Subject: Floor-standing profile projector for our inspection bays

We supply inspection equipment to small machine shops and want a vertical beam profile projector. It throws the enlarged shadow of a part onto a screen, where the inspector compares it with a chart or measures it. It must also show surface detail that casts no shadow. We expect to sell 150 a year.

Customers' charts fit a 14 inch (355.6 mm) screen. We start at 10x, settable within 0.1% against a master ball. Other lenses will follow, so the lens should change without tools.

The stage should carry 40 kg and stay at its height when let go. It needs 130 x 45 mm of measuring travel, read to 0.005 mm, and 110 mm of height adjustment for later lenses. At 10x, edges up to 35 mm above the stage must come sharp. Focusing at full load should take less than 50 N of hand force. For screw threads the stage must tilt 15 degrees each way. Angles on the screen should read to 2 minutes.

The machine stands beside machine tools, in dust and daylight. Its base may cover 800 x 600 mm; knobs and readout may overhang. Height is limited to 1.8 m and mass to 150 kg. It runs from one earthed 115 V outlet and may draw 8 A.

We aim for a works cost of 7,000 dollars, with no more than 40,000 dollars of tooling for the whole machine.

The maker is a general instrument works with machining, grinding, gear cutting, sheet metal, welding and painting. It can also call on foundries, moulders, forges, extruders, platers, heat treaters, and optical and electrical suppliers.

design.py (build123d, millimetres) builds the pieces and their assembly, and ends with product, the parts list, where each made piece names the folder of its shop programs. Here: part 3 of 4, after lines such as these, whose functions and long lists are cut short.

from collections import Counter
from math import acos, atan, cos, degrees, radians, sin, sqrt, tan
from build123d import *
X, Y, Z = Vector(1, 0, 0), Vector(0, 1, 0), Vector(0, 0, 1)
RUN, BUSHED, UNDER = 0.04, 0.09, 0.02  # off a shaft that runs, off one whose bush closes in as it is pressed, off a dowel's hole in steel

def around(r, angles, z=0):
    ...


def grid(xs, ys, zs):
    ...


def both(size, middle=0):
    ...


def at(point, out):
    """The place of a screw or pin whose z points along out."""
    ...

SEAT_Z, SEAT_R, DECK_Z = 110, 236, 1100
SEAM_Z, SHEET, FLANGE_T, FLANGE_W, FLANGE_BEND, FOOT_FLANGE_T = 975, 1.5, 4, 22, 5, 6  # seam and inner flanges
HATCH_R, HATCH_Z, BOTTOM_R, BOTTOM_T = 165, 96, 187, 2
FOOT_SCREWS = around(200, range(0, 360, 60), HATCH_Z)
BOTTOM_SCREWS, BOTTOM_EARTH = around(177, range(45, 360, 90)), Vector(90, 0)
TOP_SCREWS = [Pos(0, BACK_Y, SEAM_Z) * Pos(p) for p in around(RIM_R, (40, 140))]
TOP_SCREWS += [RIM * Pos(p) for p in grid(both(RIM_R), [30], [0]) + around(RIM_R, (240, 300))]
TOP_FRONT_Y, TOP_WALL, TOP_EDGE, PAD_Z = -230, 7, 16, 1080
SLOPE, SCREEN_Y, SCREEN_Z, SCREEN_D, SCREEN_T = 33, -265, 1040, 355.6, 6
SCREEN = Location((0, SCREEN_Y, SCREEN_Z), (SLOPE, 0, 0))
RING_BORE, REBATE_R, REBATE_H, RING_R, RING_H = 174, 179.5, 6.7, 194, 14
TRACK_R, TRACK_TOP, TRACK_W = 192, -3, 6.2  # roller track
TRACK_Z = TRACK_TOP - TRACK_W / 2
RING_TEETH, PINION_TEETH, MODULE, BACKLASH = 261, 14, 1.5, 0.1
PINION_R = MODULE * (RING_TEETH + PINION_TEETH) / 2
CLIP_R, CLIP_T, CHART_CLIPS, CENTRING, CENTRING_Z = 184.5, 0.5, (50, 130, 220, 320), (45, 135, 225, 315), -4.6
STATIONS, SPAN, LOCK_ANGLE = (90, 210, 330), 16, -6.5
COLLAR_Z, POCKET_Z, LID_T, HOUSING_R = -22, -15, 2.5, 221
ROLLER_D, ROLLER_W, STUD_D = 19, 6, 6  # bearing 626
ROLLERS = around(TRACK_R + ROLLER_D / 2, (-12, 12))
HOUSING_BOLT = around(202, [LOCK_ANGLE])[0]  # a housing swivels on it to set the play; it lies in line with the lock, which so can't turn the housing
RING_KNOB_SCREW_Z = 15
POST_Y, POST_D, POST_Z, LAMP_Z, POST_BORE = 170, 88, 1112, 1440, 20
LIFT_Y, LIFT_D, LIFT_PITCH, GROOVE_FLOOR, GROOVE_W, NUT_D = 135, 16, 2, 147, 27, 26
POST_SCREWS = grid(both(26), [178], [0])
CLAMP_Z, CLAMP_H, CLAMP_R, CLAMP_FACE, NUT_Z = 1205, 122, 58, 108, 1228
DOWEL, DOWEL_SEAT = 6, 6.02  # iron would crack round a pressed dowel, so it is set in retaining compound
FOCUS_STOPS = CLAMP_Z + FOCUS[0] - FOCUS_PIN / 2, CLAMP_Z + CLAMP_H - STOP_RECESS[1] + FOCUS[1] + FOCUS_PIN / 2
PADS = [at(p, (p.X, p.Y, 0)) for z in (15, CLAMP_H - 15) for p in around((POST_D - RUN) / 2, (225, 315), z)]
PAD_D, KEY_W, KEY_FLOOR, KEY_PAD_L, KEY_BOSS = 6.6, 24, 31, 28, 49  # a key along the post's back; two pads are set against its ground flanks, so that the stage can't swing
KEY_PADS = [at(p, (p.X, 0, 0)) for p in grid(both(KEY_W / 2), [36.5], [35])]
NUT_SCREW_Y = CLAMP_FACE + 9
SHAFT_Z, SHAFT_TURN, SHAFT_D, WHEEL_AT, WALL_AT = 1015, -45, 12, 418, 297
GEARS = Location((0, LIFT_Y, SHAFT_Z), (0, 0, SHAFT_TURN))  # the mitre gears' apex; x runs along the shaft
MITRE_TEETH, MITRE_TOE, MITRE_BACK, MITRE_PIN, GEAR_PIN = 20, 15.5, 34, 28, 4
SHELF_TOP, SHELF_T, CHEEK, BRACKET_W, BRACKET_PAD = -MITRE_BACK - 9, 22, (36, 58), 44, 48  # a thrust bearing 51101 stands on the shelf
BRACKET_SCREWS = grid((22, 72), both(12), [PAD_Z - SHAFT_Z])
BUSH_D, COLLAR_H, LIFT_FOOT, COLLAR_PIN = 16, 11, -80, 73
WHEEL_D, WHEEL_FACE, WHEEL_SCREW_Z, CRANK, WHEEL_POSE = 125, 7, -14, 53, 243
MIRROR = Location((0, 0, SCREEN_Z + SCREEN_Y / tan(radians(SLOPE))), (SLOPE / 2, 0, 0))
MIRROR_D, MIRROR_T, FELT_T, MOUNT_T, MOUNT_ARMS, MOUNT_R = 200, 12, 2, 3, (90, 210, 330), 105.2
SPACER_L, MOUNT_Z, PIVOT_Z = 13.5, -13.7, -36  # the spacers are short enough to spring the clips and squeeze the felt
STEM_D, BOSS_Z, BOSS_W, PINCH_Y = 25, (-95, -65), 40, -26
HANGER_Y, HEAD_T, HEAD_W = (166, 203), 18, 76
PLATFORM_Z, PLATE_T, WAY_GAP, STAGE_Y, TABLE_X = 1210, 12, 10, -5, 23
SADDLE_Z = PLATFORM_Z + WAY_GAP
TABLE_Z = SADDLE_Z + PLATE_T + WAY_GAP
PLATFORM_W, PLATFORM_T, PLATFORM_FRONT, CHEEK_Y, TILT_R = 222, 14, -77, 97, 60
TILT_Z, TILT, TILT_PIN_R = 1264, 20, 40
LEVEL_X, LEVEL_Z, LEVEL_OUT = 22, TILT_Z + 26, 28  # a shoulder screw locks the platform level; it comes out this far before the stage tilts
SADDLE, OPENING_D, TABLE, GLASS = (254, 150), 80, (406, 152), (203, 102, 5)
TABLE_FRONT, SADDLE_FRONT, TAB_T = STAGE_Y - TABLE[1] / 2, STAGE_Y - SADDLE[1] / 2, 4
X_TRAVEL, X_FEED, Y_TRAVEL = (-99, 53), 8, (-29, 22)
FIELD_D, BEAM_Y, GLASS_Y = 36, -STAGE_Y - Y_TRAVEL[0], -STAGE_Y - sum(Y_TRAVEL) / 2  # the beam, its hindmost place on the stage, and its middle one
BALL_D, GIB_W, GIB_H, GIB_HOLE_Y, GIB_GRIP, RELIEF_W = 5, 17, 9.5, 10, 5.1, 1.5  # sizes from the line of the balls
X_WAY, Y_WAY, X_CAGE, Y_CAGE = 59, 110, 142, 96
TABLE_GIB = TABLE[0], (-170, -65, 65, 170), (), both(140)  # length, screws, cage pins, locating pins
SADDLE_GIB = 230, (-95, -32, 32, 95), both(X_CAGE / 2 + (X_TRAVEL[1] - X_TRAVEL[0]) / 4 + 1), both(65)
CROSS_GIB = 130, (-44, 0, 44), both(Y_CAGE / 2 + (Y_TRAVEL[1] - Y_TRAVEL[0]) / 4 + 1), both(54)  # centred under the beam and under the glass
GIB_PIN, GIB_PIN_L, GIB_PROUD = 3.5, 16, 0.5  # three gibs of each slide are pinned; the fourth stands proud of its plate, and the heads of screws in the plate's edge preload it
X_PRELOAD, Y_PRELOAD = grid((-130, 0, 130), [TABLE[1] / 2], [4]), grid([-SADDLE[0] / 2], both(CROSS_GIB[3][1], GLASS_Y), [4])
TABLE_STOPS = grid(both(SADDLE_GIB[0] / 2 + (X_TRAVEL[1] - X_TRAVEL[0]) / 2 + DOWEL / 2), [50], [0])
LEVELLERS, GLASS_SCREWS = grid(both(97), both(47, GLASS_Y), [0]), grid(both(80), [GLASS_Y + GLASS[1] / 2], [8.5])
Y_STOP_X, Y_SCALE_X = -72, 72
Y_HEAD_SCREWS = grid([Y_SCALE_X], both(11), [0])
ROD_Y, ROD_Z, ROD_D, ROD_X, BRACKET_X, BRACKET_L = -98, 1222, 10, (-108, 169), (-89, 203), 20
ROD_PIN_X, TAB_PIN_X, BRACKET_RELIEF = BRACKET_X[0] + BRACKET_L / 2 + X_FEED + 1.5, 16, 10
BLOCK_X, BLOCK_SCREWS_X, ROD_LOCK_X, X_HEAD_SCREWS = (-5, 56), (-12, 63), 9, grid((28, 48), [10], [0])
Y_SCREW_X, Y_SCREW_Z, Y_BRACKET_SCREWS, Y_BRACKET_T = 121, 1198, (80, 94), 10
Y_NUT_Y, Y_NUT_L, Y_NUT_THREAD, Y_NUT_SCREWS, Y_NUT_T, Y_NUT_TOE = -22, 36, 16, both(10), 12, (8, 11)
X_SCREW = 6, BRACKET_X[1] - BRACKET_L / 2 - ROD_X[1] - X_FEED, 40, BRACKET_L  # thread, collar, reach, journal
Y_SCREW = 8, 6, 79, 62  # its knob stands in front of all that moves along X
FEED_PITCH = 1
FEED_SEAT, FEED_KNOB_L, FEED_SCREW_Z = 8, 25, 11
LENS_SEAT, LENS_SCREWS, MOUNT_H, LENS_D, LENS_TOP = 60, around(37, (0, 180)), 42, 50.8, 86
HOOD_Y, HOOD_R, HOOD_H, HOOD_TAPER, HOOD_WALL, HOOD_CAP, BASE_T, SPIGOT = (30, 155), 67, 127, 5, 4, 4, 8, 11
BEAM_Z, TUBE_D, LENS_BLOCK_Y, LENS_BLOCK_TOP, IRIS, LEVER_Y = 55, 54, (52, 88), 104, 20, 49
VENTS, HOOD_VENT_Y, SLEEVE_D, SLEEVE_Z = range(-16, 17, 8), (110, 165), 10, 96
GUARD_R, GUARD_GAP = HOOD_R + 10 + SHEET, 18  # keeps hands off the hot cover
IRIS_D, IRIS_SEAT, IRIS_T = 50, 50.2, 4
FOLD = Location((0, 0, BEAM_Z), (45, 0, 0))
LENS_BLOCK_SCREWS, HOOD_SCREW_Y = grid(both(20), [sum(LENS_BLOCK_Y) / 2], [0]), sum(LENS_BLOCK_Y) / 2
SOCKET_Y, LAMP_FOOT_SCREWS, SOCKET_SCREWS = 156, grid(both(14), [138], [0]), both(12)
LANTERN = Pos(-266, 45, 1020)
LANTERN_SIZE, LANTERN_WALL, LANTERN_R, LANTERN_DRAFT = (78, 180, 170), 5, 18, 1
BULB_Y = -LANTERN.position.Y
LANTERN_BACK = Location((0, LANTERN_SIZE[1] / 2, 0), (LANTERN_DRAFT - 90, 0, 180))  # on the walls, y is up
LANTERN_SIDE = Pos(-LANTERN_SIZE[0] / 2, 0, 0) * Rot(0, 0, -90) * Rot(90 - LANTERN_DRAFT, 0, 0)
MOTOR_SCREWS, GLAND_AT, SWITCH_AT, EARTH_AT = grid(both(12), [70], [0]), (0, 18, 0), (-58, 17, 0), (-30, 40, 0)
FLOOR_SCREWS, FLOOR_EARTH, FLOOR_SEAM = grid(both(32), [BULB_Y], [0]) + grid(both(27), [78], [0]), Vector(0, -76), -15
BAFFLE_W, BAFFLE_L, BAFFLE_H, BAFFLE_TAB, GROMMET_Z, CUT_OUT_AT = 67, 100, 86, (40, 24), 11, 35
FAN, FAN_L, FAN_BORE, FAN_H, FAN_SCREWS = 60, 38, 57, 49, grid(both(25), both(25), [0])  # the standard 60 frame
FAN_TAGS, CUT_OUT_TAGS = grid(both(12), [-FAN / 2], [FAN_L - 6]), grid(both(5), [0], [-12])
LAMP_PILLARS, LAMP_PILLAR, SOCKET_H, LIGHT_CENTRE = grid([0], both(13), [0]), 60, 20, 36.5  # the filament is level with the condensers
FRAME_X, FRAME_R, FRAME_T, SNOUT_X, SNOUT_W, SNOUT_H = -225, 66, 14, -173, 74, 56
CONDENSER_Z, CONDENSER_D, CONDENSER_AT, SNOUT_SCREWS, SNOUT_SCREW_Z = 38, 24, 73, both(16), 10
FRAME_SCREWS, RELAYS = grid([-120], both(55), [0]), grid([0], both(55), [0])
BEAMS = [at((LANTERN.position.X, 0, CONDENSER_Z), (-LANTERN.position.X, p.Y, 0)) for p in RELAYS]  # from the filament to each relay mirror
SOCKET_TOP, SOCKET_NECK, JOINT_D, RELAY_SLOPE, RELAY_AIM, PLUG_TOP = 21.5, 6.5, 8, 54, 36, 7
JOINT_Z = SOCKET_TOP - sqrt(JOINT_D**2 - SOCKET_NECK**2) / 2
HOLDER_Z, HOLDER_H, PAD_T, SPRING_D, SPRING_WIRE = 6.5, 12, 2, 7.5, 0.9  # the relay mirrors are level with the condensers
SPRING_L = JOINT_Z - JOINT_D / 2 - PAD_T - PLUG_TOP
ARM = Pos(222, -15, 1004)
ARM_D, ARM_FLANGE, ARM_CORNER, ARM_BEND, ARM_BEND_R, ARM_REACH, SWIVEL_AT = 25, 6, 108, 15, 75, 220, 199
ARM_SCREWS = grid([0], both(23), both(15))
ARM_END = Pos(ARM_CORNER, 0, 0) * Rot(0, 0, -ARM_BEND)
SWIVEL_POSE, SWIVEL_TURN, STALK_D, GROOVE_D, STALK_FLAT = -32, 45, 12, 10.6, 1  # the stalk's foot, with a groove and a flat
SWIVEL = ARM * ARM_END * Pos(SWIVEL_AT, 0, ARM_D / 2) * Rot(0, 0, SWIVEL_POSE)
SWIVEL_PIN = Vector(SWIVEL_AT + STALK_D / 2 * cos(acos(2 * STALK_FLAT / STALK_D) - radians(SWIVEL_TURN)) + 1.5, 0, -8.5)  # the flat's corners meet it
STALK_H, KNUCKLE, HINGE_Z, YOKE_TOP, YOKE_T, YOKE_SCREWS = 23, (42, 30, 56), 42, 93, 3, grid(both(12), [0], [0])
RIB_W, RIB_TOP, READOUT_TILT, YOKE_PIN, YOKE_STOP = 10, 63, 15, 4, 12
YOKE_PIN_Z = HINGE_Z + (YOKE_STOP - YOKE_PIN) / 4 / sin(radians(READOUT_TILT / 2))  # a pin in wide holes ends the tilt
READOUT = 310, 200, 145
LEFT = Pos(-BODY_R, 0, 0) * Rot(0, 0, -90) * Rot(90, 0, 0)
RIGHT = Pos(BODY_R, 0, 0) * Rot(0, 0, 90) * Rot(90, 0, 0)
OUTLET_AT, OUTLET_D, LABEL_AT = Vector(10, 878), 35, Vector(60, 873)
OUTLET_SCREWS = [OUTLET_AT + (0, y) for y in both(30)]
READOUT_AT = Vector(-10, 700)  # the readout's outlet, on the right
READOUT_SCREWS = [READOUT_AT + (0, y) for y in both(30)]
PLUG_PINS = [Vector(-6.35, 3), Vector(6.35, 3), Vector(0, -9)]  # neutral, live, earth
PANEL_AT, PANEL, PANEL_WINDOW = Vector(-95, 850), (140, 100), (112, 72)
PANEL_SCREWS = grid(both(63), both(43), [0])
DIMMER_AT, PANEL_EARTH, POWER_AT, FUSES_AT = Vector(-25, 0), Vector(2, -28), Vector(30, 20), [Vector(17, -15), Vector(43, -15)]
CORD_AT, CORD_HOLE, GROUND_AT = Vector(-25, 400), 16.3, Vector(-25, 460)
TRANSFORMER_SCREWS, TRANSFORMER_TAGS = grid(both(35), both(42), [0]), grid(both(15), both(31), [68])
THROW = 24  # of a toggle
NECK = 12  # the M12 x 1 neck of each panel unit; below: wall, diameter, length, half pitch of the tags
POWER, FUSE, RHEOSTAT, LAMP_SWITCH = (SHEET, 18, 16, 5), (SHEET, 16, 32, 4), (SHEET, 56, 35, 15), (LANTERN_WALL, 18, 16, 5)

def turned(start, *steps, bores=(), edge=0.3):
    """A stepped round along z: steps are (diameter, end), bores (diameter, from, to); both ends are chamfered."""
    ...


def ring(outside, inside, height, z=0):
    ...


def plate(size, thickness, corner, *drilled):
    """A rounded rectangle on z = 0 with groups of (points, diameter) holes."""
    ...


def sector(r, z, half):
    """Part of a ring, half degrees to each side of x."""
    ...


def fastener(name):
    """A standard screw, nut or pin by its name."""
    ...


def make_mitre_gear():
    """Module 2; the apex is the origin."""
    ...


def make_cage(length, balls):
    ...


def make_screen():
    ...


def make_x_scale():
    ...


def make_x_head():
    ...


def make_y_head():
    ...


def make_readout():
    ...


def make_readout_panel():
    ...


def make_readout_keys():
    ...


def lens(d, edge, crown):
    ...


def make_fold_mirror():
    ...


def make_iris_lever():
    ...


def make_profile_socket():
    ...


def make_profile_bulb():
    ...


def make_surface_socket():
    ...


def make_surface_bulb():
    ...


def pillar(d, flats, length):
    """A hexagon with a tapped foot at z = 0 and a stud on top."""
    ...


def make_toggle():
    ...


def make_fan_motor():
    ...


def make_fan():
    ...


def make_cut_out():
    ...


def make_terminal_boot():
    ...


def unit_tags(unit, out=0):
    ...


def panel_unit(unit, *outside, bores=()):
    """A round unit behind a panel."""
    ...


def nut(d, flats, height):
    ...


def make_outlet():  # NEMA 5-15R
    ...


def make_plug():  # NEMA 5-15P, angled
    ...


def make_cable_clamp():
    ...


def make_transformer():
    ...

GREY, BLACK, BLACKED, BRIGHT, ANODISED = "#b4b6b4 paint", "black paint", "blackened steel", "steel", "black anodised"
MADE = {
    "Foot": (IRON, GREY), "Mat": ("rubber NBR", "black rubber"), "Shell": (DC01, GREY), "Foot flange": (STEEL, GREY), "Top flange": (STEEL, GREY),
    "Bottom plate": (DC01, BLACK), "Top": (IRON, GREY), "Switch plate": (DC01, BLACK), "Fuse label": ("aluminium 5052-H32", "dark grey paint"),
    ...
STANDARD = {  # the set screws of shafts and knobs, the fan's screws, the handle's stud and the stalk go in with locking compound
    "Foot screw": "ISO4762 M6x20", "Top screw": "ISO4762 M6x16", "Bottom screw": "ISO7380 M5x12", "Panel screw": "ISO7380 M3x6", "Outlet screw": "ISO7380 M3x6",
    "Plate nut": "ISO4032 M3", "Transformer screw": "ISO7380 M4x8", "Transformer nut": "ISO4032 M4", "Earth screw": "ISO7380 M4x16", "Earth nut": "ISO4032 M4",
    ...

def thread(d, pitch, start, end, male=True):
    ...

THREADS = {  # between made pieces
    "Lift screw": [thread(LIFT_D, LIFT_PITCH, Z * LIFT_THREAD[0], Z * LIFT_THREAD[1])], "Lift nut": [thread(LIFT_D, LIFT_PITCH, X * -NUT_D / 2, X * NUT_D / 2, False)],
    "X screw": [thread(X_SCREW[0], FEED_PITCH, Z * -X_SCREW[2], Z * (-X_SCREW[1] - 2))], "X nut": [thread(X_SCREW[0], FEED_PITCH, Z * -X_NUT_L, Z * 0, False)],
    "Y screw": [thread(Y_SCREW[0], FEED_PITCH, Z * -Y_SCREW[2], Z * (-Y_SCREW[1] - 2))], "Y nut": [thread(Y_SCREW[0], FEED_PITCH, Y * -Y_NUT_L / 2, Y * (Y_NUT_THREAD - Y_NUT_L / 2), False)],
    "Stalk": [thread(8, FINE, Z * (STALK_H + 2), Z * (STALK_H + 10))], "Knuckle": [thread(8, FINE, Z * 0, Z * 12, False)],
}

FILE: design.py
def bought_parts():
    """Each one's shape, its name at the dealer's, its finish, and what else the shop needs to know of it."""
    glass, dark, down = dict(material="glass"), "black plastic", lambda d, pitch, a, b: dict(threads=[thread(d, pitch, Z * -a, Z * -b)])
    tapped = lambda d, pitch, points, way: dict(threads=[thread(d, pitch, p, p + way, False) for p in points])
    retainer = lambda d: (ring(d + 0.2, d - 4, 1), f"push-in retaining clip for a {d} bore", BLACKED, dict(flexible=True))
    neck = lambda grams: dict(grams=grams) | down(NECK, 1, 0, -5)
    counter, toggle, rheostat = "two-axis digital readout 115 V 15 W, 0.002 mm, with its own fuse and cord", "toggle switch 250 V 10 A", "rheostat 0.75 ohm 50 W, 8 A"
    fan = "EC fan 60 x 60 x 38, 115 V 10 W, 17 l/s, 200 Pa"
    standoff = lambda d, pitch, flats, length: (pillar(d, flats, length), f"hex standoff M{d} x {length}, male-female", "zinc steel",
                                                dict(threads=[thread(d, pitch, Z * length, Z * (length + 8)), thread(d, pitch, Z * 0, Z * 10, False)]))
    return {
        "Main mirror": (turned(-MIRROR_T, (MIRROR_D, 0)), "front-surface mirror 200 x 12", "chrome", glass),
        "Screen": (make_screen(), "frosted screen glass 355.6 x 6 with crosslines", "#26282a plastic", glass),
        "Stage glass": (plate(GLASS[:2], GLASS[2], 1), "chemically toughened stage glass 203 x 102 x 5", "clear", glass),
        "Projection lens": (lens(41.8, 27, 2), "projection lens 10x, f 92, cemented", "clear", glass),
        "Collimator": (lens(49.8, 5, 4), "collimator lens 50", "clear", glass),
        "Contour lens": (lens(41.8, 4, 4), "condenser lens 42", "clear", glass),
        "Heat glass": (turned(0, (41.8, 3)), "heat-absorbing glass 42 x 3", "clear", glass),
        "Lens spring": (ring(41.6, 38, 0.8), "wave washer for a 42 bore", "stainless steel", dict(flexible=True)),
        "Condenser": (lens(20.8, 5, 2), "condenser doublet 21", "clear", glass),
        "Fold mirror": (make_fold_mirror(), "elliptical front-surface mirror 54", "chrome", glass),
        "Relay mirror": (turned(0, (24, 2)), "front-surface mirror 24 x 2", "chrome", glass),
        "Lens retainer": retainer(42), "Collimator retainer": retainer(50), "Condenser retainer": retainer(21),
        "Iris": (ring(IRIS_D, 30, IRIS_T), "iris diaphragm 50 with friction lever", BLACKED, {}),
        "Iris lever": (make_iris_lever(), "iris diaphragm 50 with friction lever", BLACKED, {}),
        "Profile socket": (make_profile_socket(), "ceramic lamp holder GX5.3 with M3 bushes", "white plastic", dict(grams=20) | tapped(3, 0.5, grid(SOCKET_SCREWS, [0], [0]), Z * 12)),
        "Profile bulb": (make_profile_bulb(), "reflector bulb GX5.3 20 V 150 W", "clear", glass | dict(grams=30)),
        "Surface socket": (make_surface_socket(), "ceramic lamp holder GY9.5 with M3 bushes", "white plastic", dict(grams=50) | tapped(3, 0.5, LAMP_PILLARS, Z * 10)),
        "Surface bulb": (make_surface_bulb(), "projection bulb GY9.5 115 V 500 W, light centre 36.5", "clear", glass | dict(grams=20)),
        "Lamp pillar": standoff(3, 0.5, 5.5, LAMP_PILLAR),
        "Grommet": (turned(-1.5, (12, 0), (10.3, SHEET), (12, SHEET + 1.5), bores=[(7, -2, 4)]), "silicone grommet 7 for a 10 hole", "black rubber", dict(material="silicone rubber")),
        "Fan motor": (make_fan_motor(), fan, "aluminium", dict(grams=130) | tapped(4, 0.7, FAN_SCREWS, Z * 10)),
        "Fan": (make_fan(), fan, dark, {}),
        "Cut-out": (make_cut_out(), "thermal cut-out 90 C, 250 V 10 A, with M4 stud", "white plastic", dict(grams=8, threads=[thread(4, 0.7, Z * 0, Z * 7)])),
        "Terminal boot": (make_terminal_boot(), "fully insulated push-on receptacle", "blue plastic", dict(material="PA6")),
        "Illuminator switch": (panel_unit(LAMP_SWITCH, bores=[(8, -3, 5)]), toggle, dark, neck(20)), "Illuminator toggle": (make_toggle(), toggle, dark, {}),
        "Power switch": (panel_unit(POWER, bores=[(8, -3, 5)]), toggle, "chrome", neck(20)), "Power toggle": (make_toggle(), toggle, "chrome", {}),
        "Lamp fuse": (panel_unit(FUSE, (11.5, 15)), "panel fuse holder with slow fuse 2 A", dark, neck(12)),
        "Outlet fuse": (panel_unit(FUSE, (11.5, 15)), "panel fuse holder with slow fuse 5 A", dark, neck(12)),
        "Rheostat": (panel_unit(RHEOSTAT, bores=[(6.4, -20, 5)]), rheostat, "white plastic", neck(150)),
        "Rheostat shaft": (turned(-20, (6.35, 17)), rheostat, BRIGHT, {}),
        "Dimmer knob": (turned(6, (30, 21), bores=[(6.35, 6, 17)], edge=1), "push-on knob 30 for a 6.35 shaft", dark, {}),
        "Earth washer": (ring(8, 4.3, 0.5), "toothed lock washer DIN 6797 A 4.3", "zinc steel", {}),
        "Panel nut": (nut(NECK, 15, 2.5), "panel nut M12 x 1", BRIGHT, tapped(NECK, 1, [Z * 0], Z * 2.5)),
        "Grip nut": (nut(16, 22, 5), "lock nut M16 x 1.5", dark, tapped(16, 1.5, [Z * 0], Z * 5)),
        "Transformer": (make_transformer(), "transformer 115 V to 20 V 160 VA with thermal fuse", BLACKED, dict(grams=2800)),
        "Outlet": (make_outlet(), "earthed outlet NEMA 5-15R", dark, {}),
        "Illuminator plug": (make_plug(), "angled plug NEMA 5-15P", dark, {}),
        "Readout plug": (make_plug(), counter, dark, {}),
        "Ring brush": (sector((TRACK_R + 0.2, TRACK_R + 4), (COLLAR_Z, -RING_H), 59.7 - SPAN), "self-adhesive nylon strip brush 4 x 8", dark, dict(material="PA6", flexible=True)),
        "Mains plug": (make_plug(), "angled mains plug NEMA 5-15P", dark, {}),
        "Cord grip": (turned(-8, (16, 0), (21, 22), bores=[(8, -8, 22)]), "cable gland M16", dark, down(16, 1.5, 0, 8)),
        "Illuminator grip": (turned(-8, (12, 0), (16, 18), bores=[(6, -8, 18)]), "cable gland M12", dark, down(12, 1.5, 0, 8)),
        "Cable clamp": (make_cable_clamp(), "self-adhesive nylon cable clamp 11", dark, {}),
        "Mitre gear": (make_mitre_gear(), "steel mitre gear, module 2, 20 teeth, bore 12", BRIGHT, {}),
        "Gear pin": (turned(-12, (GEAR_PIN, 12)), "spring pin ISO 8752 4 x 24", BLACKED, {}),
        "Saddle pin": (turned(0, (DOWEL, 26), edge=0.6), "hardened dowel pin ISO 8734 6 x 26", BRIGHT, {}),
        "Rod pin": (turned(-8, (3, 8)), "spring pin ISO 8752 3 x 16", BLACKED, {}),
        "Yoke pin": (turned(-25, (YOKE_PIN, 25)), "spring pin ISO 8752 4 x 50", BLACKED, {}),
        "Tab pin": (turned(0, (4, 12)), "spring pin ISO 8752 4 x 12", BLACKED, {}),
        "Gib pin": (turned(0, (GIB_PIN, GIB_PIN_L)), "spring pin ISO 8752 3.5 x 16", BLACKED, {}),
        "Swivel pin": (turned(-9, (3, 9)), "spring pin ISO 8752 3 x 18", BLACKED, {}),
        "Cage pin": (turned(0, (2, 8)), "spring pin ISO 8752 2 x 8", BLACKED, {}),
        "Lift bearing": (ring(26, 13, 2.5), "thrust ball bearing 51101", BRIGHT, {}),
        "Lift bearing ring": (ring(26, SHAFT_D, 6.5, 2.5), "thrust ball bearing 51101", BRIGHT, {}),
        "Roller": (ring(ROLLER_D, 10.3, ROLLER_W), "BEARING 626", BRIGHT, {}),
        "Roller ring": (ring(10.2, STUD_D, ROLLER_W), "BEARING 626", BRIGHT, {}),
        "X cage": (make_cage(X_CAGE, 14), "ball cage strip for V-ways, 14 balls of 5", "brass", {}),
        "Y cage": (make_cage(Y_CAGE, 12), "ball cage strip for V-ways, 12 balls of 5", "brass", {}),
        "Tilt screw": (turned(-25, (10, -10), (12 - RUN, 0), (18, 9)) - Pos(0, 0, 9) * extrude(RegularPolygon(3.4, 6), -4), "shoulder screw ISO 7379 12 x 10, M10", BLACKED, down(10, 1.5, 10, 25)),
        "Handle stud": (turned(-51, (6, -40), (8 - RUN, 0), (13, 5.5)), "shoulder screw ISO 7379 8 x 40, M6", BLACKED, down(6, 1, 40, 51)),
        "Level lock": (turned(-27, (6, -16), (8 - RUN, 0), (13, 5.5)) - Pos(0, 0, 5.5) * extrude(RegularPolygon(2.3, 6), -3), "shoulder screw ISO 7379 8 x 16, M6", BLACKED, down(6, 1, 16, 27)),
        "Rod lock": (turned(-10, (5, 0), (18, 8)), "knurled screw M5 x 10 with brass tip", dark, down(5, 0.8, 0, 10)),
        "Ring lock": (turned(-35, (5, 0), (18, 13), edge=0.8), "knob screw M5 x 35 with nylon swivel pad", dark, down(5, 0.8, 0, 35)),
        "Clip screw": (turned(-8, (3, 0), (6, 3), (12, 7)), "knurled screw DIN 464 M3 x 8", BLACKED, down(3, 0.5, 0, 8)),
        "Lens screw": (turned(-14, (4, 0), (8, 20), (14, 30)), "knurled screw M4 x 14 with a long neck", BLACKED, down(4, 0.7, 0, 14)),
        "Preload screw": (fastener("ISO7380 M5x10") + ring(11.8, 5, 0.8), "flanged button screw ISO 7380-2 M5 x 10 with nylon locking patch", BLACKED, down(5, 0.8, 0, 10)),
        "Pad screw": (fastener("ISO4026 M8x8"), "set screw M8 x 8 with nylon locking patch", BLACKED, down(8, 1.25, 0, 8)),
        "Centring screw": (turned(-12, (3, 0)), "set screw M3 x 12 with nylon tip", BLACKED, down(3, 0.5, 0, 12)),
        "Glass screw": (turned(-16, (3, 0)), "set screw M3 x 16 with nylon tip", BLACKED, down(3, 0.5, 0, 16)),
        "Swivel screw": (fastener("ISO4026 M6x16"), "set screw M6 x 16 with brass tip", BLACKED, down(6, 1, 0, 16)),
        "Levelling screw": (turned(-6, (4, 0)), "set screw M4 x 6 with nylon tip", BLACKED, down(4, 0.7, 0, 6)),
        "X scale": (make_x_scale(), "enclosed glass scale, 170 travel", "aluminium", dict(grams=200)),
        "X head": (make_x_head(), "reading head for enclosed glass scale", dark, tapped(3, 0.5, [p + Z * 10 for p in X_HEAD_SCREWS], Z * 7)),
        "Y scale": (plate((10, 70), 1.5, 0.5), "open glass scale, 60 travel, self-adhesive", "chrome", glass),
        "Y head": (make_y_head(), "reading head for open glass scale", dark, {}),
        "Readout": (make_readout(), counter, GREY, dict(grams=3000) | tapped(5, 0.8, YOKE_SCREWS, Z * 10)),
        "Readout panel": (make_readout_panel(), counter, dark, {}),
        "Readout keys": (make_readout_keys(), counter, "#e4e4e0 plastic", {}),
    }


def folder(name):
    return name.lower().replace(" ", "_")


if __name__ == "__main__":
    bought = bought_parts()
    p = {name: globals()["make_" + folder(name)]() for name in MADE}
    p |= {name: fastener(size) for name, size in STANDARD.items()} | {name: row[0] for name, row in bought.items()}
    for name, shape in p.items():
        shape.label = name

    deck, lamp, clamp = Pos(0, 0, DECK_Z), Pos(0, 0, LAMP_Z), Pos(0, POST_Y, CLAMP_Z)
    platform, saddle, table = Pos(0, 0, PLATFORM_Z), Pos(0, STAGE_Y, SADDLE_Z), Pos(TABLE_X, STAGE_Y, TABLE_Z)
    over, along_x, forward, backward = Rot(180, 0, 0), Rot(0, 90, 0), Rot(90, 0, 0), Rot(-90, 0, 0)
    lift = GEARS * Rot(0, 0, 90)
    axle = GEARS * along_x * Rot(0, 0, WHEEL_POSE)
    wheel = axle * Pos(0, 0, WHEEL_AT)

    collar = GEARS * along_x * Pos(0, 0, CHEEK[1] + 0.1)
    arms = [MIRROR * Rot(0, 0, a) * Pos(MOUNT_R, 0, MOUNT_Z) for a in MOUNT_ARMS]
    halves = Rot(0, 0, 0), Rot(0, 0, 180)
    saddle_gibs = [saddle * h * Pos(0, -X_WAY, PLATE_T) for h in halves]
    table_gibs = [table * h * Pos(0, -X_WAY, 0) * over for h in halves]
    cross_gibs = [platform * h * Pos(Y_WAY, 0, 0) * Rot(0, 0, 90) for h in halves]
    cross_gibs += [saddle * Pos(0, GLASS_Y, 0) * h * Pos(Y_WAY, 0, 0) * Rot(0, 0, 90) * over for h in halves]
    gibs = [(g, CROSS_GIB) for g in cross_gibs] + [(g, SADDLE_GIB) for g in saddle_gibs] + [(g, TABLE_GIB) for g in table_gibs]
    rod = Pos(0, ROD_Y, ROD_Z)
    x_screw = rod * Pos(BRACKET_X[1] - BRACKET_L / 2, 0, 0) * along_x
    y_screw = Pos(Y_SCREW_X, PLATFORM_FRONT, Y_SCREW_Z) * forward
    knobs = [place * Pos(0, 0, screw[3] + 0.1) for place, screw in ((x_screw, X_SCREW), (y_screw, Y_SCREW))]
    beam = lambda y: lamp * Pos(0, y, BEAM_Z)
    condensers = [deck * place * Pos(0, 0, CONDENSER_AT) for place in BEAMS]
    relays = [deck * Pos(q + Z * JOINT_Z) * Rot(0, 0, RELAY_AIM if q.Y > 0 else -RELAY_AIM) for q in RELAYS]
    back, side, floor = LANTERN * LANTERN_BACK, LANTERN * LANTERN_SIDE, LANTERN * Pos(0, 0, -SHEET)
    baffle = back * Pos(0, 0, -LANTERN_WALL)
    motor, cut_out = baffle * Pos(0, FAN_H, SHEET - BAFFLE_L), baffle * Pos(0, BAFFLE_H - SHEET, -CUT_OUT_AT) * backward
    shroud = LANTERN * Pos(0, BULB_Y, LAMP_PILLAR)
    stations = [SCREEN * Rot(0, 0, a) for a in STATIONS]
    studs = [s * Pos(q) for s in stations for q in ROLLERS]
    pinion = stations[2] * Pos(PINION_R, 0, 0) * Rot(0, 0, 360 / PINION_TEETH * (STATIONS[2] * RING_TEETH / 360 % 1 - 0.5))
    ring_lock = stations[2] * Rot(0, 0, LOCK_ANGLE) * Pos(TRACK_R + 35, 0, TRACK_Z) * along_x
    panel, bottom = RIGHT * Pos(PANEL_AT + Z * SHEET), Pos(0, 0, HATCH_Z)
    earths = [(RIGHT * Pos(GROUND_AT), SHEET), (side * Pos(EARTH_AT), LANTERN_WALL), (bottom * at(BOTTOM_EARTH - Z * BOTTOM_T, -Z), BOTTOM_T),
              (panel * Pos(PANEL_EARTH), SHEET), (floor * at(FLOOR_EARTH, -Z), SHEET)]
    readout = SWIVEL * Pos(0, 0, YOKE_TOP)
    cable_clamps = SWIVEL * Pos(0, KNUCKLE[1] / 2, HINGE_Z), readout * Pos(0, READOUT[1] / 2, 10)
    toggles = [place * Pos(0, 0, 1) * Rot(-THROW / 2, 0, 0) for place in (panel * Pos(POWER_AT), side * Pos(SWITCH_AT))]
    live = [(panel * Pos(q), unit_tags(unit)) for q, unit in zip((POWER_AT, *FUSES_AT), (POWER, FUSE, FUSE))] + [(place, PLUG_PINS[:2]) for place in (LEFT * Pos(OUTLET_AT - Z * 26), RIGHT * Pos(READOUT_AT - Z * 26))]
    boots = [place * at(q, -Z) for place, points in live for q in points] + [bottom * Pos(q) for q in TRANSFORMER_TAGS[2:]]  # on every mains tag in the body
    plug = Pos(220, 235, 9) * over

    assembly = Compound(children=[
        Location() * p["Foot"],  # Foot-1
        Location() * p["Mat"],  # Mat-1
        Location() * p["Shell"],  # Shell-1
        Pos(0, 0, SEAT_Z) * p["Foot flange"],  # Foot flange-1
        Location() * p["Top flange"],  # Top flange-1
        Location() * p["Top"],  # Top-1
        bottom * over * p["Bottom plate"],  # Bottom plate-1
        *[at(q, -Z) * p["Foot screw"] for q in FOOT_SCREWS],  # Foot screw
        *[s * at(Z * -FLANGE_T, -Z) * p["Top screw"] for s in TOP_SCREWS],  # Top screw
        *[bottom * at(q - Z * BOTTOM_T, -Z) * p["Bottom screw"] for q in BOTTOM_SCREWS],  # Bottom screw
        bottom * p["Transformer"],  # Transformer-1
        *[bottom * at(q - Z * BOTTOM_T, -Z) * p["Transformer screw"] for q in TRANSFORMER_SCREWS],  # Transformer screw
        *[bottom * Pos(q + Z * 2) * p["Transformer nut"] for q in TRANSFORMER_SCREWS],  # Transformer nut
        RIGHT * Pos(PANEL_AT) * p["Switch plate"],  # Switch plate-1
        *[panel * Pos(q) * p["Panel screw"] for q in PANEL_SCREWS],  # Panel screw
        *[panel * Pos(q - Z * 2 * SHEET) * over * p["Plate nut"] for q in PANEL_SCREWS],  # Plate nut
        panel * Pos(POWER_AT) * p["Power switch"],  # Power switch-1
        toggles[0] * p["Power toggle"],  # Power toggle-1
        panel * Pos(FUSES_AT[0]) * p["Lamp fuse"],  # Lamp fuse-1
        panel * Pos(FUSES_AT[1]) * p["Outlet fuse"],  # Outlet fuse-1
        panel * Pos(DIMMER_AT) * p["Rheostat"],  # Rheostat-1
        panel * Pos(DIMMER_AT) * p["Rheostat shaft"],  # Rheostat shaft-1
        panel * Pos(DIMMER_AT) * p["Dimmer knob"],  # Dimmer knob-1
        *[panel * Pos(q) * p["Panel nut"] for q in (POWER_AT, *FUSES_AT, DIMMER_AT)],  # Panel nut
        side * Pos(SWITCH_AT) * p["Panel nut"],  # Panel nut
        RIGHT * Pos(CORD_AT - Z * SHEET) * over * p["Grip nut"],  # Grip nut-1
        LEFT * Pos(OUTLET_AT) * p["Outlet"],  # Outlet-1

        *[LEFT * Pos(q) * p["Outlet screw"] for q in OUTLET_SCREWS],  # Outlet screw
        *[LEFT * Pos(q - Z * 2 * SHEET) * over * p["Plate nut"] for q in OUTLET_SCREWS],  # Plate nut
        LEFT * Pos(OUTLET_AT + Z * 1.5) * p["Illuminator plug"],  # Illuminator plug-1
        RIGHT * Pos(READOUT_AT) * p["Outlet"],  # Outlet-2
        *[RIGHT * Pos(q) * p["Outlet screw"] for q in READOUT_SCREWS],  # Outlet screw
        *[RIGHT * Pos(q - Z * 2 * SHEET) * over * p["Plate nut"] for q in READOUT_SCREWS],  # Plate nut
        RIGHT * Pos(READOUT_AT + Z * 1.5) * p["Readout plug"],  # Readout plug-1
        LEFT * Pos(LABEL_AT) * p["Fuse label"],  # Fuse label-1
        RIGHT * Pos(CORD_AT) * p["Cord grip"],  # Cord grip-1
        plug * p["Mains plug"],  # Mains plug-1
        *[place * p["Earth screw"] for place, wall in earths],  # Earth screw
        *[place * Pos(0, 0, -wall) * over * p["Earth washer"] for place, wall in earths],  # Earth washer
        *[place * Pos(0, 0, -wall - 0.5) * over * p["Earth nut"] for place, wall in earths],  # Earth nut
        *[place * p["Terminal boot"] for place in boots],  # Terminal boot
        Pos(0, POST_Y, POST_Z) * p["Post"],  # Post-1
        *[at(q + Z * (PAD_Z - HEAD_T), -Z) * p["Post screw"] for q in POST_SCREWS],  # Post screw
        *[at((0, POST_Y + POST_D / 2 - 15, z), Y) * p["Focus pin"] for z in FOCUS_STOPS],  # Focus pin
        at((0, CLAMP_FACE - 4.5, TILT_Z + TILT_PIN_R), Y) * p["Stop pin"],  # Stop pin
        *[table * at(q + Z * 7, -Z) * p["Stop pin"] for q in TABLE_STOPS],  # Stop pin
        clamp * p["Sliding clamp"],  # Sliding clamp-1
        *[clamp * place * p["Clamp pad"] for place in PADS],  # Clamp pad
        *[clamp * place * Pos(0, 0, 14) * p["Pad screw"] for place in PADS],  # Pad screw
        *[clamp * place * p["Key pad"] for place in KEY_PADS],  # Key pad
        *[clamp * place * Pos(0, 0, KEY_PAD_L + 8) * p["Pad screw"] for place in KEY_PADS],  # Pad screw
        Pos(0, LIFT_Y, NUT_Z) * forward * Rot(0, 0, 90) * p["Lift nut"],  # Lift nut-1
        at((0, NUT_SCREW_Y, NUT_Z - (NUT_D - RUN) / 2 - 10), -Z) * p["Nut screw"],  # Nut screw-1
        Pos(0, CLAMP_FACE + 9, CLAMP_Z + CLAMP_H) * p["Pointer"],  # Pointer-1
        Pos(0, CLAMP_FACE + 9, CLAMP_Z + CLAMP_H + 1) * p["Pointer screw"],  # Pointer screw-1
        lift * p["Lift screw"],  # Lift screw-1
        GEARS * p["Gear bracket"],  # Gear bracket-1
        *[GEARS * at(q - Z * 12, -Z) * p["Bracket screw"] for q in BRACKET_SCREWS],  # Bracket screw
        GEARS * Pos(0, 0, SHELF_TOP) * p["Lift bearing"],  # Lift bearing-1
        GEARS * Pos(0, 0, SHELF_TOP) * p["Lift bearing ring"],  # Lift bearing ring-1
        *[place * p["Mitre gear"] for place in (lift, axle * over)],  # Mitre gear
        *[place * Pos(0, 0, -MITRE_PIN) * along_x * p["Gear pin"] for place in (lift, axle * over)],  # Gear pin
        lift * Pos(0, 0, -COLLAR_PIN) * p["Thrust collar"],  # Thrust collar-1
        lift * Pos(0, 0, -COLLAR_PIN) * along_x * p["Gear pin"],  # Gear pin
        collar * p["Collar"],  # Collar-1
        collar * at(((SHAFT_D - BUSHED) / 2 + 6, 0, 6), X) * p["Collar screw"],  # Collar screw-1
        GEARS * at((CHEEK[1], 0, 0), -X) * p["Bush"],  # Bush-1
        GEARS * at((WALL_AT + CHEEK[0] - CHEEK[1], 0, 0), X) * p["Bush"],  # Bush-2
        GEARS * at((0, 0, SHELF_TOP), -Z) * p["Bush"],  # Bush-3
        axle * p["Focus shaft"],  # Focus shaft-1
        wheel * p["Handwheel"],  # Handwheel-1
        wheel * at((SHAFT_D / 2 + 9, 0, WHEEL_SCREW_Z), X) * p["Wheel screw"],  # Wheel screw-1
        wheel * Pos(CRANK, 0, WHEEL_FACE + 0.1) * p["Handle"],  # Handle-1
        wheel * Pos(CRANK, 0, WHEEL_FACE + 40) * p["Handle stud"],  # Handle stud-1
        Pos(0, 0, PAD_Z) * p["Hanger"],  # Hanger-1
        MIRROR * p["Mirror post"],  # Mirror post-1
        MIRROR * at((BOSS_W / 2, PINCH_Y, sum(BOSS_Z) / 2), X) * p["Pinch screw"],  # Pinch screw-1
        MIRROR * p["Mirror mount"],  # Mirror mount-1
        MIRROR * at((MOUNT_T, 0, PIVOT_Z), X) * p["Pivot screw"],  # Pivot screw-1
        MIRROR * p["Main mirror"],  # Main mirror-1
        *[place * Pos(-17, 0, 0) * p["Felt pad"] for place in arms],  # Felt pad
        *[place * p["Spacer"] for place in arms],  # Spacer
        *[place * Pos(-4, 0, SPACER_L) * p["Mirror clip"] for place in arms],  # Mirror clip
        *[place * Pos(0, 0, SPACER_L + CLIP_T) * p["Mirror screw"] for place in arms],  # Mirror screw
        platform * p["Platform"],  # Platform-1
        Pos(0, CHEEK_Y, TILT_Z) * forward * p["Tilt screw"],  # Tilt screw-1
        Pos(LEVEL_X, CHEEK_Y, LEVEL_Z) * forward * p["Level lock"],  # Level lock-1
        saddle * p["Saddle"],  # Saddle-1
        table * p["Table"],  # Table-1
        *[place * p["Cross gib"] for place in cross_gibs],  # Cross gib
        *[place * p["Saddle gib"] for place in saddle_gibs],  # Saddle gib
        *[place * p["Table gib"] for place in table_gibs],  # Table gib
        *[place * Pos(x, GIB_HOLE_Y, GIB_GRIP) * p["Gib screw"] for place, way in gibs for x in way[1]],  # Gib screw
        *[place * at((x, -0.4, WAY_GAP / 2), Y) * p["Cage pin"] for place, way in gibs[:2] + gibs[4:6] for x in way[2]],  # Cage pin
        *[place * at((x, GIB_HOLE_Y, GIB_H), -Z) * p["Gib pin"] for place, way in gibs[:3] + gibs[4:7] for x in way[3]],  # Gib pin
        *[place * at(q, way) * p["Preload screw"] for place, points, way in ((saddle, Y_PRELOAD, -X), (table, X_PRELOAD, Y)) for q in points],  # Preload screw
        *[platform * Pos(x, -sum(Y_TRAVEL) / 4, WAY_GAP / 2) * Rot(0, 0, 90) * p["Y cage"] for x in both(Y_WAY)],  # Y cage
        *[saddle * Pos(-sum(X_TRAVEL) / 4, y, PLATE_T + WAY_GAP / 2) * p["X cage"] for y in both(X_WAY)],  # X cage
        saddle * Pos(Y_STOP_X, 0, PLATE_T) * over * p["Saddle pin"],  # Saddle pin-1
        *[table * at(q + Z * (PLATE_T - GLASS[2] - 6), -Z) * p["Levelling screw"] for q in LEVELLERS],  # Levelling screw
        table * Pos(0, GLASS_Y, PLATE_T - GLASS[2]) * p["Stage glass"],  # Stage glass-1
        *[table * at(q + Y * 16, Y) * p["Glass screw"] for q in GLASS_SCREWS],  # Glass screw
        platform * p["Y head"],  # Y head-1
        *[platform * Pos(q + Z * 4) * p["Y head screw"] for q in Y_HEAD_SCREWS],  # Y head screw
        Pos(Y_SCALE_X, -sum(Y_TRAVEL) / 2, SADDLE_Z) * over * p["Y scale"],  # Y scale-1
        Pos(0, 0, TABLE_Z) * p["X scale"],  # X scale-1
        *[Pos(x, TABLE_FRONT - TAB_T - 13, TABLE_Z + PLATE_T / 2) * forward * p["Scale screw"] for x in BRACKET_X],  # Scale screw
        rod * p["X head"],  # X head-1
        *[rod * at(q - Z * 5, -Z) * p["X head screw"] for q in X_HEAD_SCREWS],  # X head screw
        *[rod * Pos(x, 0, 0) * p["Rod bracket"] for x in BRACKET_X],  # Rod bracket
        *[at((x + TAB_PIN_X, TABLE_FRONT - TAB_T, TABLE_Z + PLATE_T / 2), Y) * p["Tab pin"] for x in BRACKET_X],  # Tab pin
        rod * p["Rod clamp"],  # Rod clamp-1
        *[Pos(x, SADDLE_FRONT - 6, SADDLE_Z + PLATE_T / 2) * forward * p["Rod clamp screw"] for x in BLOCK_SCREWS_X],  # Rod clamp screw
        rod * Pos(ROD_LOCK_X, -(ROD_D - RUN) / 2 - 10, 0) * forward * p["Rod lock"],  # Rod lock-1
        rod * along_x * p["Feed rod"],  # Feed rod-1
        rod * along_x * Pos(0, 0, ROD_X[1]) * p["X nut"],  # X nut-1
        rod * Pos(ROD_PIN_X, 0, 0) * p["Rod pin"],  # Rod pin-1
        x_screw * p["X screw"],  # X screw-1
        y_screw * p["Y screw"],  # Y screw-1
        *[place * p["Feed knob"] for place in knobs],  # Feed knob
        *[place * at((FEED_SEAT / 2 + 7, 0, FEED_SCREW_Z), X) * p["Knob screw"] for place in knobs],  # Knob screw
        Pos(y_screw.position) * p["Y bracket"],  # Y bracket-1
        *[Pos(x, PLATFORM_FRONT - Y_BRACKET_T, PLATFORM_Z - PLATFORM_T / 2) * forward * p["Y bracket screw"] for x in Y_BRACKET_SCREWS],  # Y bracket screw
        Pos(Y_SCREW_X, Y_NUT_Y, Y_SCREW_Z) * p["Y nut"],  # Y nut-1
        *[Pos(SADDLE[0] / 2 + Y_NUT_T, Y_NUT_Y + y, SADDLE_Z + PLATE_T / 2) * along_x * p["Y nut screw"] for y in Y_NUT_SCREWS],  # Y nut screw
        deck * p["Lens mount"],  # Lens mount-1
        deck * p["Lens barrel"],  # Lens barrel-1
        deck * Pos(0, 0, LENS_TOP - 30) * p["Projection lens"],  # Projection lens-1
        *[place * p["Lens retainer"] for place in (deck * Pos(0, 0, LENS_TOP - 3), beam(LENS_BLOCK_Y[1] - 5.4) * backward)],  # Lens retainer
        *[deck * Pos(q + Z * 6) * p["Lens screw"] for q in LENS_SCREWS],  # Lens screw
        lamp * p["Lamp base"],  # Lamp base-1
        *[lamp * Pos(q + Z * SPIGOT) * p["Base screw"] for q in POST_SCREWS],  # Base screw
        lamp * p["Lens tube"],  # Lens tube-1
        lamp * Pos(0, -(TUBE_D - RUN) / 2 - 10, BASE_T / 2) * forward * p["Tube screw"],  # Tube screw-1
        lamp * FOLD * p["Fold mirror"],  # Fold mirror-1
        lamp * Pos(0, 0, -8) * over * p["Collimator"],  # Collimator-1
        lamp * Pos(0, 0, -13) * over * p["Collimator retainer"],  # Collimator retainer-1
        lamp * p["Lens block"],  # Lens block-1
        *[lamp * at(q + Z * 4.5, -Z) * p["Block screw"] for q in LENS_BLOCK_SCREWS],  # Block screw
        beam(LENS_BLOCK_Y[1] - 13) * backward * p["Heat glass"],  # Heat glass-1
        beam(LENS_BLOCK_Y[1] - 10.2) * backward * p["Lens spring"],  # Lens spring-1
        beam(LENS_BLOCK_Y[1] - 9.4) * backward * p["Contour lens"],  # Contour lens-1
        beam(LENS_BLOCK_Y[0]) * backward * p["Iris"],  # Iris-1

        beam(LENS_BLOCK_Y[0] - 0.2) * forward * p["Iris lever"],  # Iris lever-1
        lamp * Pos(0, SOCKET_Y, SPIGOT) * p["Lamp bracket"],  # Lamp bracket-1
        *[lamp * Pos(q + Z * (SPIGOT + SHEET)) * p["Lamp foot screw"] for q in LAMP_FOOT_SCREWS],  # Lamp foot screw
        beam(SOCKET_Y) * forward * p["Profile socket"],  # Profile socket-1
        *[beam(SOCKET_Y + SHEET) * Pos(x, 0, 0) * backward * p["Socket screw"] for x in SOCKET_SCREWS],  # Socket screw
        *[floor * at(q + Y * BULB_Y, -Z) * p["Socket screw"] for q in LAMP_PILLARS],  # Socket screw
        beam(SOCKET_Y - 12) * forward * p["Profile bulb"],  # Profile bulb-1
        lamp * Pos(0, HOOD_SCREW_Y, SLEEVE_Z) * p["Cover sleeve"],  # Cover sleeve-1
        lamp * Pos(0, 0, BASE_T) * p["Lamp cover"],  # Lamp cover-1
        lamp * Pos(0, HOOD_SCREW_Y, BASE_T + HOOD_H) * p["Guard spacer"],  # Guard spacer-1
        lamp * Pos(0, 0, BASE_T) * p["Lamp guard"],  # Lamp guard-1
        lamp * Pos(0, HOOD_SCREW_Y, BASE_T + HOOD_H + GUARD_GAP + SHEET) * p["Cover screw"],  # Cover screw-1
        LANTERN * p["Illuminator housing"],  # Illuminator housing-1
        deck * p["Illuminator frame"],  # Illuminator frame-1
        *[deck * Pos(SNOUT_X - 1, y, SNOUT_SCREW_Z) * along_x * p["Snout screw"] for y in SNOUT_SCREWS],  # Snout screw
        *[deck * Pos(q + Z * FRAME_T) * p["Frame screw"] for q in FRAME_SCREWS],  # Frame screw
        floor * p["Lamp plate"],  # Lamp plate-1
        floor * p["Guard"],  # Guard-1
        *[floor * at(q, -Z) * p["Floor screw"] for q in FLOOR_SCREWS],  # Floor screw
        baffle * p["Baffle"],  # Baffle-1
        baffle * Pos(0, GROMMET_Z, -BAFFLE_L) * p["Grommet"],  # Grommet-1
        *[LANTERN * Pos(q + Y * BULB_Y) * p["Lamp pillar"] for q in LAMP_PILLARS],  # Lamp pillar
        shroud * p["Shroud"],  # Shroud-1
        shroud * Pos(0, 0, SHEET) * p["Surface socket"],  # Surface socket-1
        shroud * Pos(0, 0, SHEET + SOCKET_H) * p["Surface bulb"],  # Surface bulb-1
        motor * p["Fan motor"],  # Fan motor-1
        motor * p["Fan"],  # Fan-1
        *[back * Pos(q) * p["Motor screw"] for q in MOTOR_SCREWS],  # Motor screw
        *[baffle * at(q - Z * SHEET, -Z) * p["Baffle nut"] for q in MOTOR_SCREWS],  # Baffle nut
        *[motor * at(q - Z * SHEET, -Z) * p["Fan screw"] for q in FAN_SCREWS],  # Fan screw
        cut_out * p["Cut-out"],  # Cut-out-1
        cut_out * Pos(0, 0, SHEET) * p["Baffle nut"],  # Baffle nut
        back * Pos(GLAND_AT) * p["Illuminator grip"],  # Illuminator grip-1
        side * Pos(SWITCH_AT) * p["Illuminator switch"],  # Illuminator switch-1
        toggles[1] * p["Illuminator toggle"],  # Illuminator toggle-1
        side * Pos(-28, 92, 0) * p["Nameplate"],  # Nameplate-1
        *[place * p["Condenser tube"] for place in condensers],  # Condenser tube
        *[place * Pos(0, 0, 9) * over * p["Condenser"] for place in condensers],  # Condenser
        *[place * Pos(0, 0, 3) * p["Condenser retainer"] for place in condensers],  # Condenser retainer
        *[place * p["Ball rod"] for place in relays],  # Ball rod
        *[place * Pos(0, 0, HOLDER_Z) * p["Mirror holder"] for place in relays],  # Mirror holder
        *[place * Location((0, 0, HOLDER_Z + HOLDER_H), (0, -RELAY_SLOPE, 0)) * p["Relay mirror"] for place in relays],  # Relay mirror
        *[deck * Pos(q + Z * (PLUG_TOP + SPRING_L)) * p["Pressure pad"] for q in RELAYS],  # Pressure pad
        *[deck * Pos(q + Z * PLUG_TOP) * p["Relay spring"] for q in RELAYS],  # Relay spring
        *[deck * at(q + Z * (PLUG_TOP - 6), -Z) * p["Relay plug"] for q in RELAYS],  # Relay plug
        SCREEN * p["Ring"],  # Ring-1
        SCREEN * Pos(0, 0, -REBATE_H) * p["Screen gasket"],  # Screen gasket-1
        SCREEN * Pos(0, 0, 1 - REBATE_H) * p["Screen"],  # Screen-1
        *[SCREEN * at(q + Z * CENTRING_Z, q) * p["Centring screw"] for q in around(SCREEN_D / 2 + 12, CENTRING)],  # Centring screw
        *[place * p["Glass clip"] for place in stations],  # Glass clip
        *[SCREEN * Rot(0, 0, a) * Pos(CLIP_R, 0, 0) * Rot(0, 0, 35 if cos(radians(a)) * sin(radians(a)) > 0 else 145) * Pos(0, 11, 0) * p["Chart clip"] for a in CHART_CLIPS],  # Chart clip
        *[SCREEN * Pos(q) * p["Clip screw"] for q in around(CLIP_R, CHART_CLIPS + STATIONS, CLIP_T)],  # Clip screw
        *[place * Rot(0, 0, 60) * p["Ring brush"] for place in stations],  # Ring brush
        *[place * p["Roller housing"] for place in stations[:2]],  # Roller housing
        stations[2] * p["Drive housing"],  # Drive housing-1

        *[place * Pos(HOUSING_BOLT + Z * POCKET_Z) * p["Housing bolt"] for place in stations],  # Housing bolt
        *[place * p["Roller stud"] for place in studs],  # Roller stud
        *[place * Pos(0, 0, TRACK_Z - ROLLER_W / 2) * p["Roller"] for place in studs],  # Roller
        *[place * Pos(0, 0, TRACK_Z - ROLLER_W / 2) * p["Roller ring"] for place in studs],  # Roller ring
        stations[0] * p["Vernier"],  # Vernier-1
        stations[1] * p["Housing cover"],  # Housing cover-1
        stations[2] * p["Drive cover"],  # Drive cover-1
        *[place * p["Stud screw"] for place in studs],  # Stud screw
        pinion * p["Pinion"],  # Pinion-1
        pinion * p["Ring knob"],  # Ring knob-1
        pinion * at((STUD_D / 2 + 11.4, 0, RING_KNOB_SCREW_Z), X) * p["Ring knob screw"],  # Ring knob screw-1
        ring_lock * p["Ring lock"],  # Ring lock-1
        ARM * p["Arm"],  # Arm-1
        ARM * along_x * p["Arm flange"],  # Arm flange-1
        *[ARM * at(q + X * ARM_FLANGE, X) * p["Arm screw"] for q in ARM_SCREWS],  # Arm screw
        SWIVEL * p["Stalk"],  # Stalk-1
        ARM * ARM_END * at((SWIVEL_AT + GROOVE_D / 2 + 16, 0, 0), X) * p["Swivel screw"],  # Swivel screw-1
        ARM * ARM_END * at(SWIVEL_PIN, Y) * p["Swivel pin"],  # Swivel pin-1
        SWIVEL * Pos(0, 0, STALK_H) * p["Knuckle"],  # Knuckle-1
        SWIVEL * p["Yoke"],  # Yoke-1
        SWIVEL * at((-KNUCKLE[0] / 2 - YOKE_T, 0, HINGE_Z), -X) * p["Yoke bolt"],  # Yoke bolt-1
        SWIVEL * at((KNUCKLE[0] / 2 + YOKE_T, 0, HINGE_Z), X) * p["Yoke nut"],  # Yoke nut-1
        SWIVEL * Pos(0, 0, YOKE_PIN_Z) * along_x * p["Yoke pin"],  # Yoke pin-1
        *[readout * at(q - Z * YOKE_T, -Z) * p["Yoke screw"] for q in YOKE_SCREWS],  # Yoke screw
        readout * p["Readout"],  # Readout-1
        readout * p["Readout panel"],  # Readout panel-1
        readout * p["Readout keys"],  # Readout keys-1
        *[place * p["Cable clamp"] for place in cable_clamps],  # Cable clamp
    ])

    pieces = {name: {"folder": folder(name), "material": material, "finish": finish} for name, (material, finish) in MADE.items()}
    pieces |= {name: {"bought": size} for name, size in STANDARD.items()}
    pieces |= {name: {"bought": size, "finish": finish} | more for name, (_, size, finish, more) in bought.items()}
    for name in "Mirror clip", "Chart clip", "Glass clip":
        pieces[name]["flexible"] = True
    pieces["Shell"]["inside"] = BLACK  # against stray light
    for name, threads in THREADS.items():
        pieces[name]["threads"] = threads
    count = Counter(copy.label for copy in assembly.children)

    def copies(text):
        """'Bush 2, Collar, Gib screw 1:6' is Bush-2, every Collar, and Gib screw-1 to Gib screw-6."""
        names = []
        for item in text.split(", "):
            name, _, span = item.rpartition(" ") if item[-1].isdigit() else (item, "", f"1:{count[item]}")
            names += [f"{name}-{k}" for k in range(int(span.split(":")[0]), int(span.split(":")[-1]) + 1)]
        return names

    def joined(how, firsts, seconds):
        a, b = copies(firsts), copies(seconds)
        return [[name, b[k * len(b) // len(a)], how] for k, name in enumerate(a)]

    def axis(place, way=Z):
        return (place * Pos(way)).position - place.position

    def put(text, way=None, travel=40, *then):
        step = {"put": [text] if text[0] == "@" else copies(text)}
        return step | ({"path": [way * travel, *then]} if then else {"from": way, "travel": travel} if way else {})

    def each(text, places, way=Z, travel=40):
        return [{"put": [name], "from": axis(place, way), "travel": travel} for name, place in zip(copies(text), places)]

    def group(name, steps, *way_in):
        return [{"group": name, "steps": steps}, put("@" + name, *way_in)]

    def rollers(k, housing, *way_in):
        bearings = [put(f"Roller {n}, Roller ring {n}", normal) for n in (2 * k - 1, 2 * k)]
        return group(f"rollers {k}", [put(housing), put(f"Roller stud {2 * k - 1}:{2 * k}", normal), *bearings], *way_in)

    def joint(name, kind, on, place, way=Z, **more):
        return {"name": name, "type": kind, "on": on, "moves": name, "at": place.position, "axis": axis(place, way)} | more

    def couple(follows, drive, ratio, between, **more):
        return {"follows": follows, "drive": drive, "between": copies(between)} | ({"ratio": ratio} if ratio else {}) | more

    def stops(name, ends, *pairs):
        return [{"joint": name, "at": end, "between": copies(pair)} for end, pair in zip(ends, pairs)]

    def slid(x, y):
        """The stage moved; its ball cages roll half as far."""
        return {"x slide": x, "y knob": 360 * y / FEED_PITCH} | {f"{way} cage {k}": far / 2 for way, far in (("x", x), ("y", y)) for k in (1, 2)}

    def cable(d, colour, *points):
        """Each point is a place and the way along it, and the body if that isn't the frame."""
        return {"d": d, "finish": colour + " plastic", "through": [[*(body or ["frame"]), Vector(q), Vector(way)] for q, way, *body in points]}

    def wire(colour, start, end, *by):
        return cable(2, colour, start, *by, (end[0], -end[1]))

    def tags(place, points, way=-Z):
        return [((place * Pos(q)).position, axis(place, way)) for q in points]

    out, normal, up_slope = axis(GEARS, X), axis(SCREEN), axis(SCREEN, Y)
    turns = lambda travel, pitch: [360 * end / pitch for end in travel]
    power, lamp_fuse, outlet_fuse, dimmer, switch = (tags(place, unit_tags(unit, 6)) for place, unit in (
        (panel * Pos(POWER_AT), POWER), (panel * Pos(FUSES_AT[0]), FUSE), (panel * Pos(FUSES_AT[1]), FUSE), (panel * Pos(DIMMER_AT), RHEOSTAT), (side * Pos(SWITCH_AT), LAMP_SWITCH)))
    coils, outlet = tags(bottom * Pos(0, 0, 6), TRANSFORMER_TAGS, Z), tags(LEFT * Pos(OUTLET_AT - Z * 32), PLUG_PINS)
    readout_outlet = tags(RIGHT * Pos(READOUT_AT - Z * 32), PLUG_PINS)
    earth, lantern_earth, bottom_earth, panel_earth, floor_earth = (tags(place, [Z * -16])[0] for place, _ in earths)
    cord, lantern_cord = tags(RIGHT * Pos(CORD_AT), [Z * -8])[0], tags(back * Pos(GLAND_AT), [Z * -8])[0]
    profile, fan = tags(beam(SOCKET_Y) * forward, grid(both(5), [14], [6]), Y), tags(motor, [q - Y * 6 for q in FAN_TAGS], -Y)
    thermal = tags(cut_out, [q - Z * 6 for q in CUT_OUT_TAGS])
    surface = tags(shroud * Pos(0, 5.5, SHEET), around(18, (70, 110), 8))
    by_grommet = lambda x, z: tags(baffle * Pos(x, GROMMET_Z + z, -BAFFLE_L), (Z * 7, Z * -6))
    slack = lambda *points: [((floor * Pos(x, BULB_Y + y, z)).position, way) for x, y, z, way in points]  # lets the lamp plate drop clear for a new bulb
    round_back = lambda z: [((160, 130, z), (-1, 1, 0)), ((0, 222, z), -X), ((-160, 130, z), (-1, -1, 0))]
    up_post = lambda x: [((120, 150, 940), (-1, 0.3, 1)), ((x, 163, 1060), Z), ((x, 164, 1120), Z), ((x, 170, 1460), Z), ((x, 160, 1522), -Y)]
    to_readout = lambda z, x, y: [((110, 205, 1110), (1, -0.3, -0.5)), ((225, 70, z), (0.3, -1, 0)), ((330, 4, z), (1, -0.3, 0)), ((ARM * ARM_END * Pos(SWIVEL_AT - 28, 19, z - ARM.position.Z)).position, axis(ARM_END, X)),
                            *[((place * Pos(x, 8 + y, dz)).position, Z, body) for place, body in zip(cable_clamps, ("swivel", "readout")) for dz in both(14)],
                            ((readout * Pos(8 * x, 100, z - 960)).position, axis(readout, -Y), "readout")]

    product = {
        "name": "Vertical beam optical comparator", "yearly": 150, "pieces": pieces,
        "bodies": {name: copies(text) for name, text in {
            "frame": "Foot",
            "handwheel": "Focus shaft, Mitre gear 2, Gear pin 2, Collar, Collar screw, Handwheel, Wheel screw, Handle stud", "handle": "Handle",
            "lift screw": "Lift screw, Mitre gear 1, Gear pin 1, Thrust collar, Gear pin 3, Lift bearing ring",
            "focus": "Sliding clamp, Clamp pad, Key pad, Pad screw, Lift nut, Nut screw, Pointer, Pointer screw, Stop pin 1, Tilt screw",
            "tilt": "Platform, Cross gib 1:2, Gib screw 1:6, Cage pin 1:4, Gib pin 1:4, Y head, Y head screw, Y bracket, Y bracket screw",
            "y knob": "Y screw, Feed knob 2, Knob screw 2", **{f"{way} cage {k}": f"{way.upper()} cage {k}" for way in "xy" for k in (1, 2)},
            "y slide": "Saddle, Cross gib 3:4, Saddle gib, Gib screw 7:20, Cage pin 5:8, Gib pin 5:10, Preload screw 1:2, Saddle pin, Y scale, Y nut, Y nut screw, Rod clamp, Rod clamp screw, X head, X head screw",
            "level lock": "Level lock", "rod lock": "Rod lock", "x slide": "Feed rod, X nut, Rod pin", "x knob": "X screw, Feed knob 1, Knob screw 1",
            "x feed": "Table, Table gib, Gib screw 21:28, Gib pin 11:12, Preload screw 3:5, Stop pin 2:3, Levelling screw, Stage glass, Glass screw, X scale, Scale screw, Rod bracket, Tab pin",
            "ring": "Ring, Screen gasket, Screen, Centring screw, Glass clip, Chart clip, Clip screw",
            "ring knob": "Pinion, Ring knob, Ring knob screw", "ring lock": "Ring lock",
            "iris": "Iris lever", "dimmer": "Rheostat shaft, Dimmer knob", "fan": "Fan", "power": "Power toggle", "surface light": "Illuminator toggle",
            "swivel": "Stalk, Knuckle, Yoke bolt, Yoke nut, Yoke pin, Cable clamp 1", "readout": "Yoke, Yoke screw, Readout, Readout panel, Readout keys, Cable clamp 2",
            **{f"relay {k}": f"Ball rod {k}, Mirror holder {k}, Relay mirror {k}" for k in (1, 2)},
            **{f"roller {k}": f"Roller {k}" for k in range(1, 7)}}.items()},
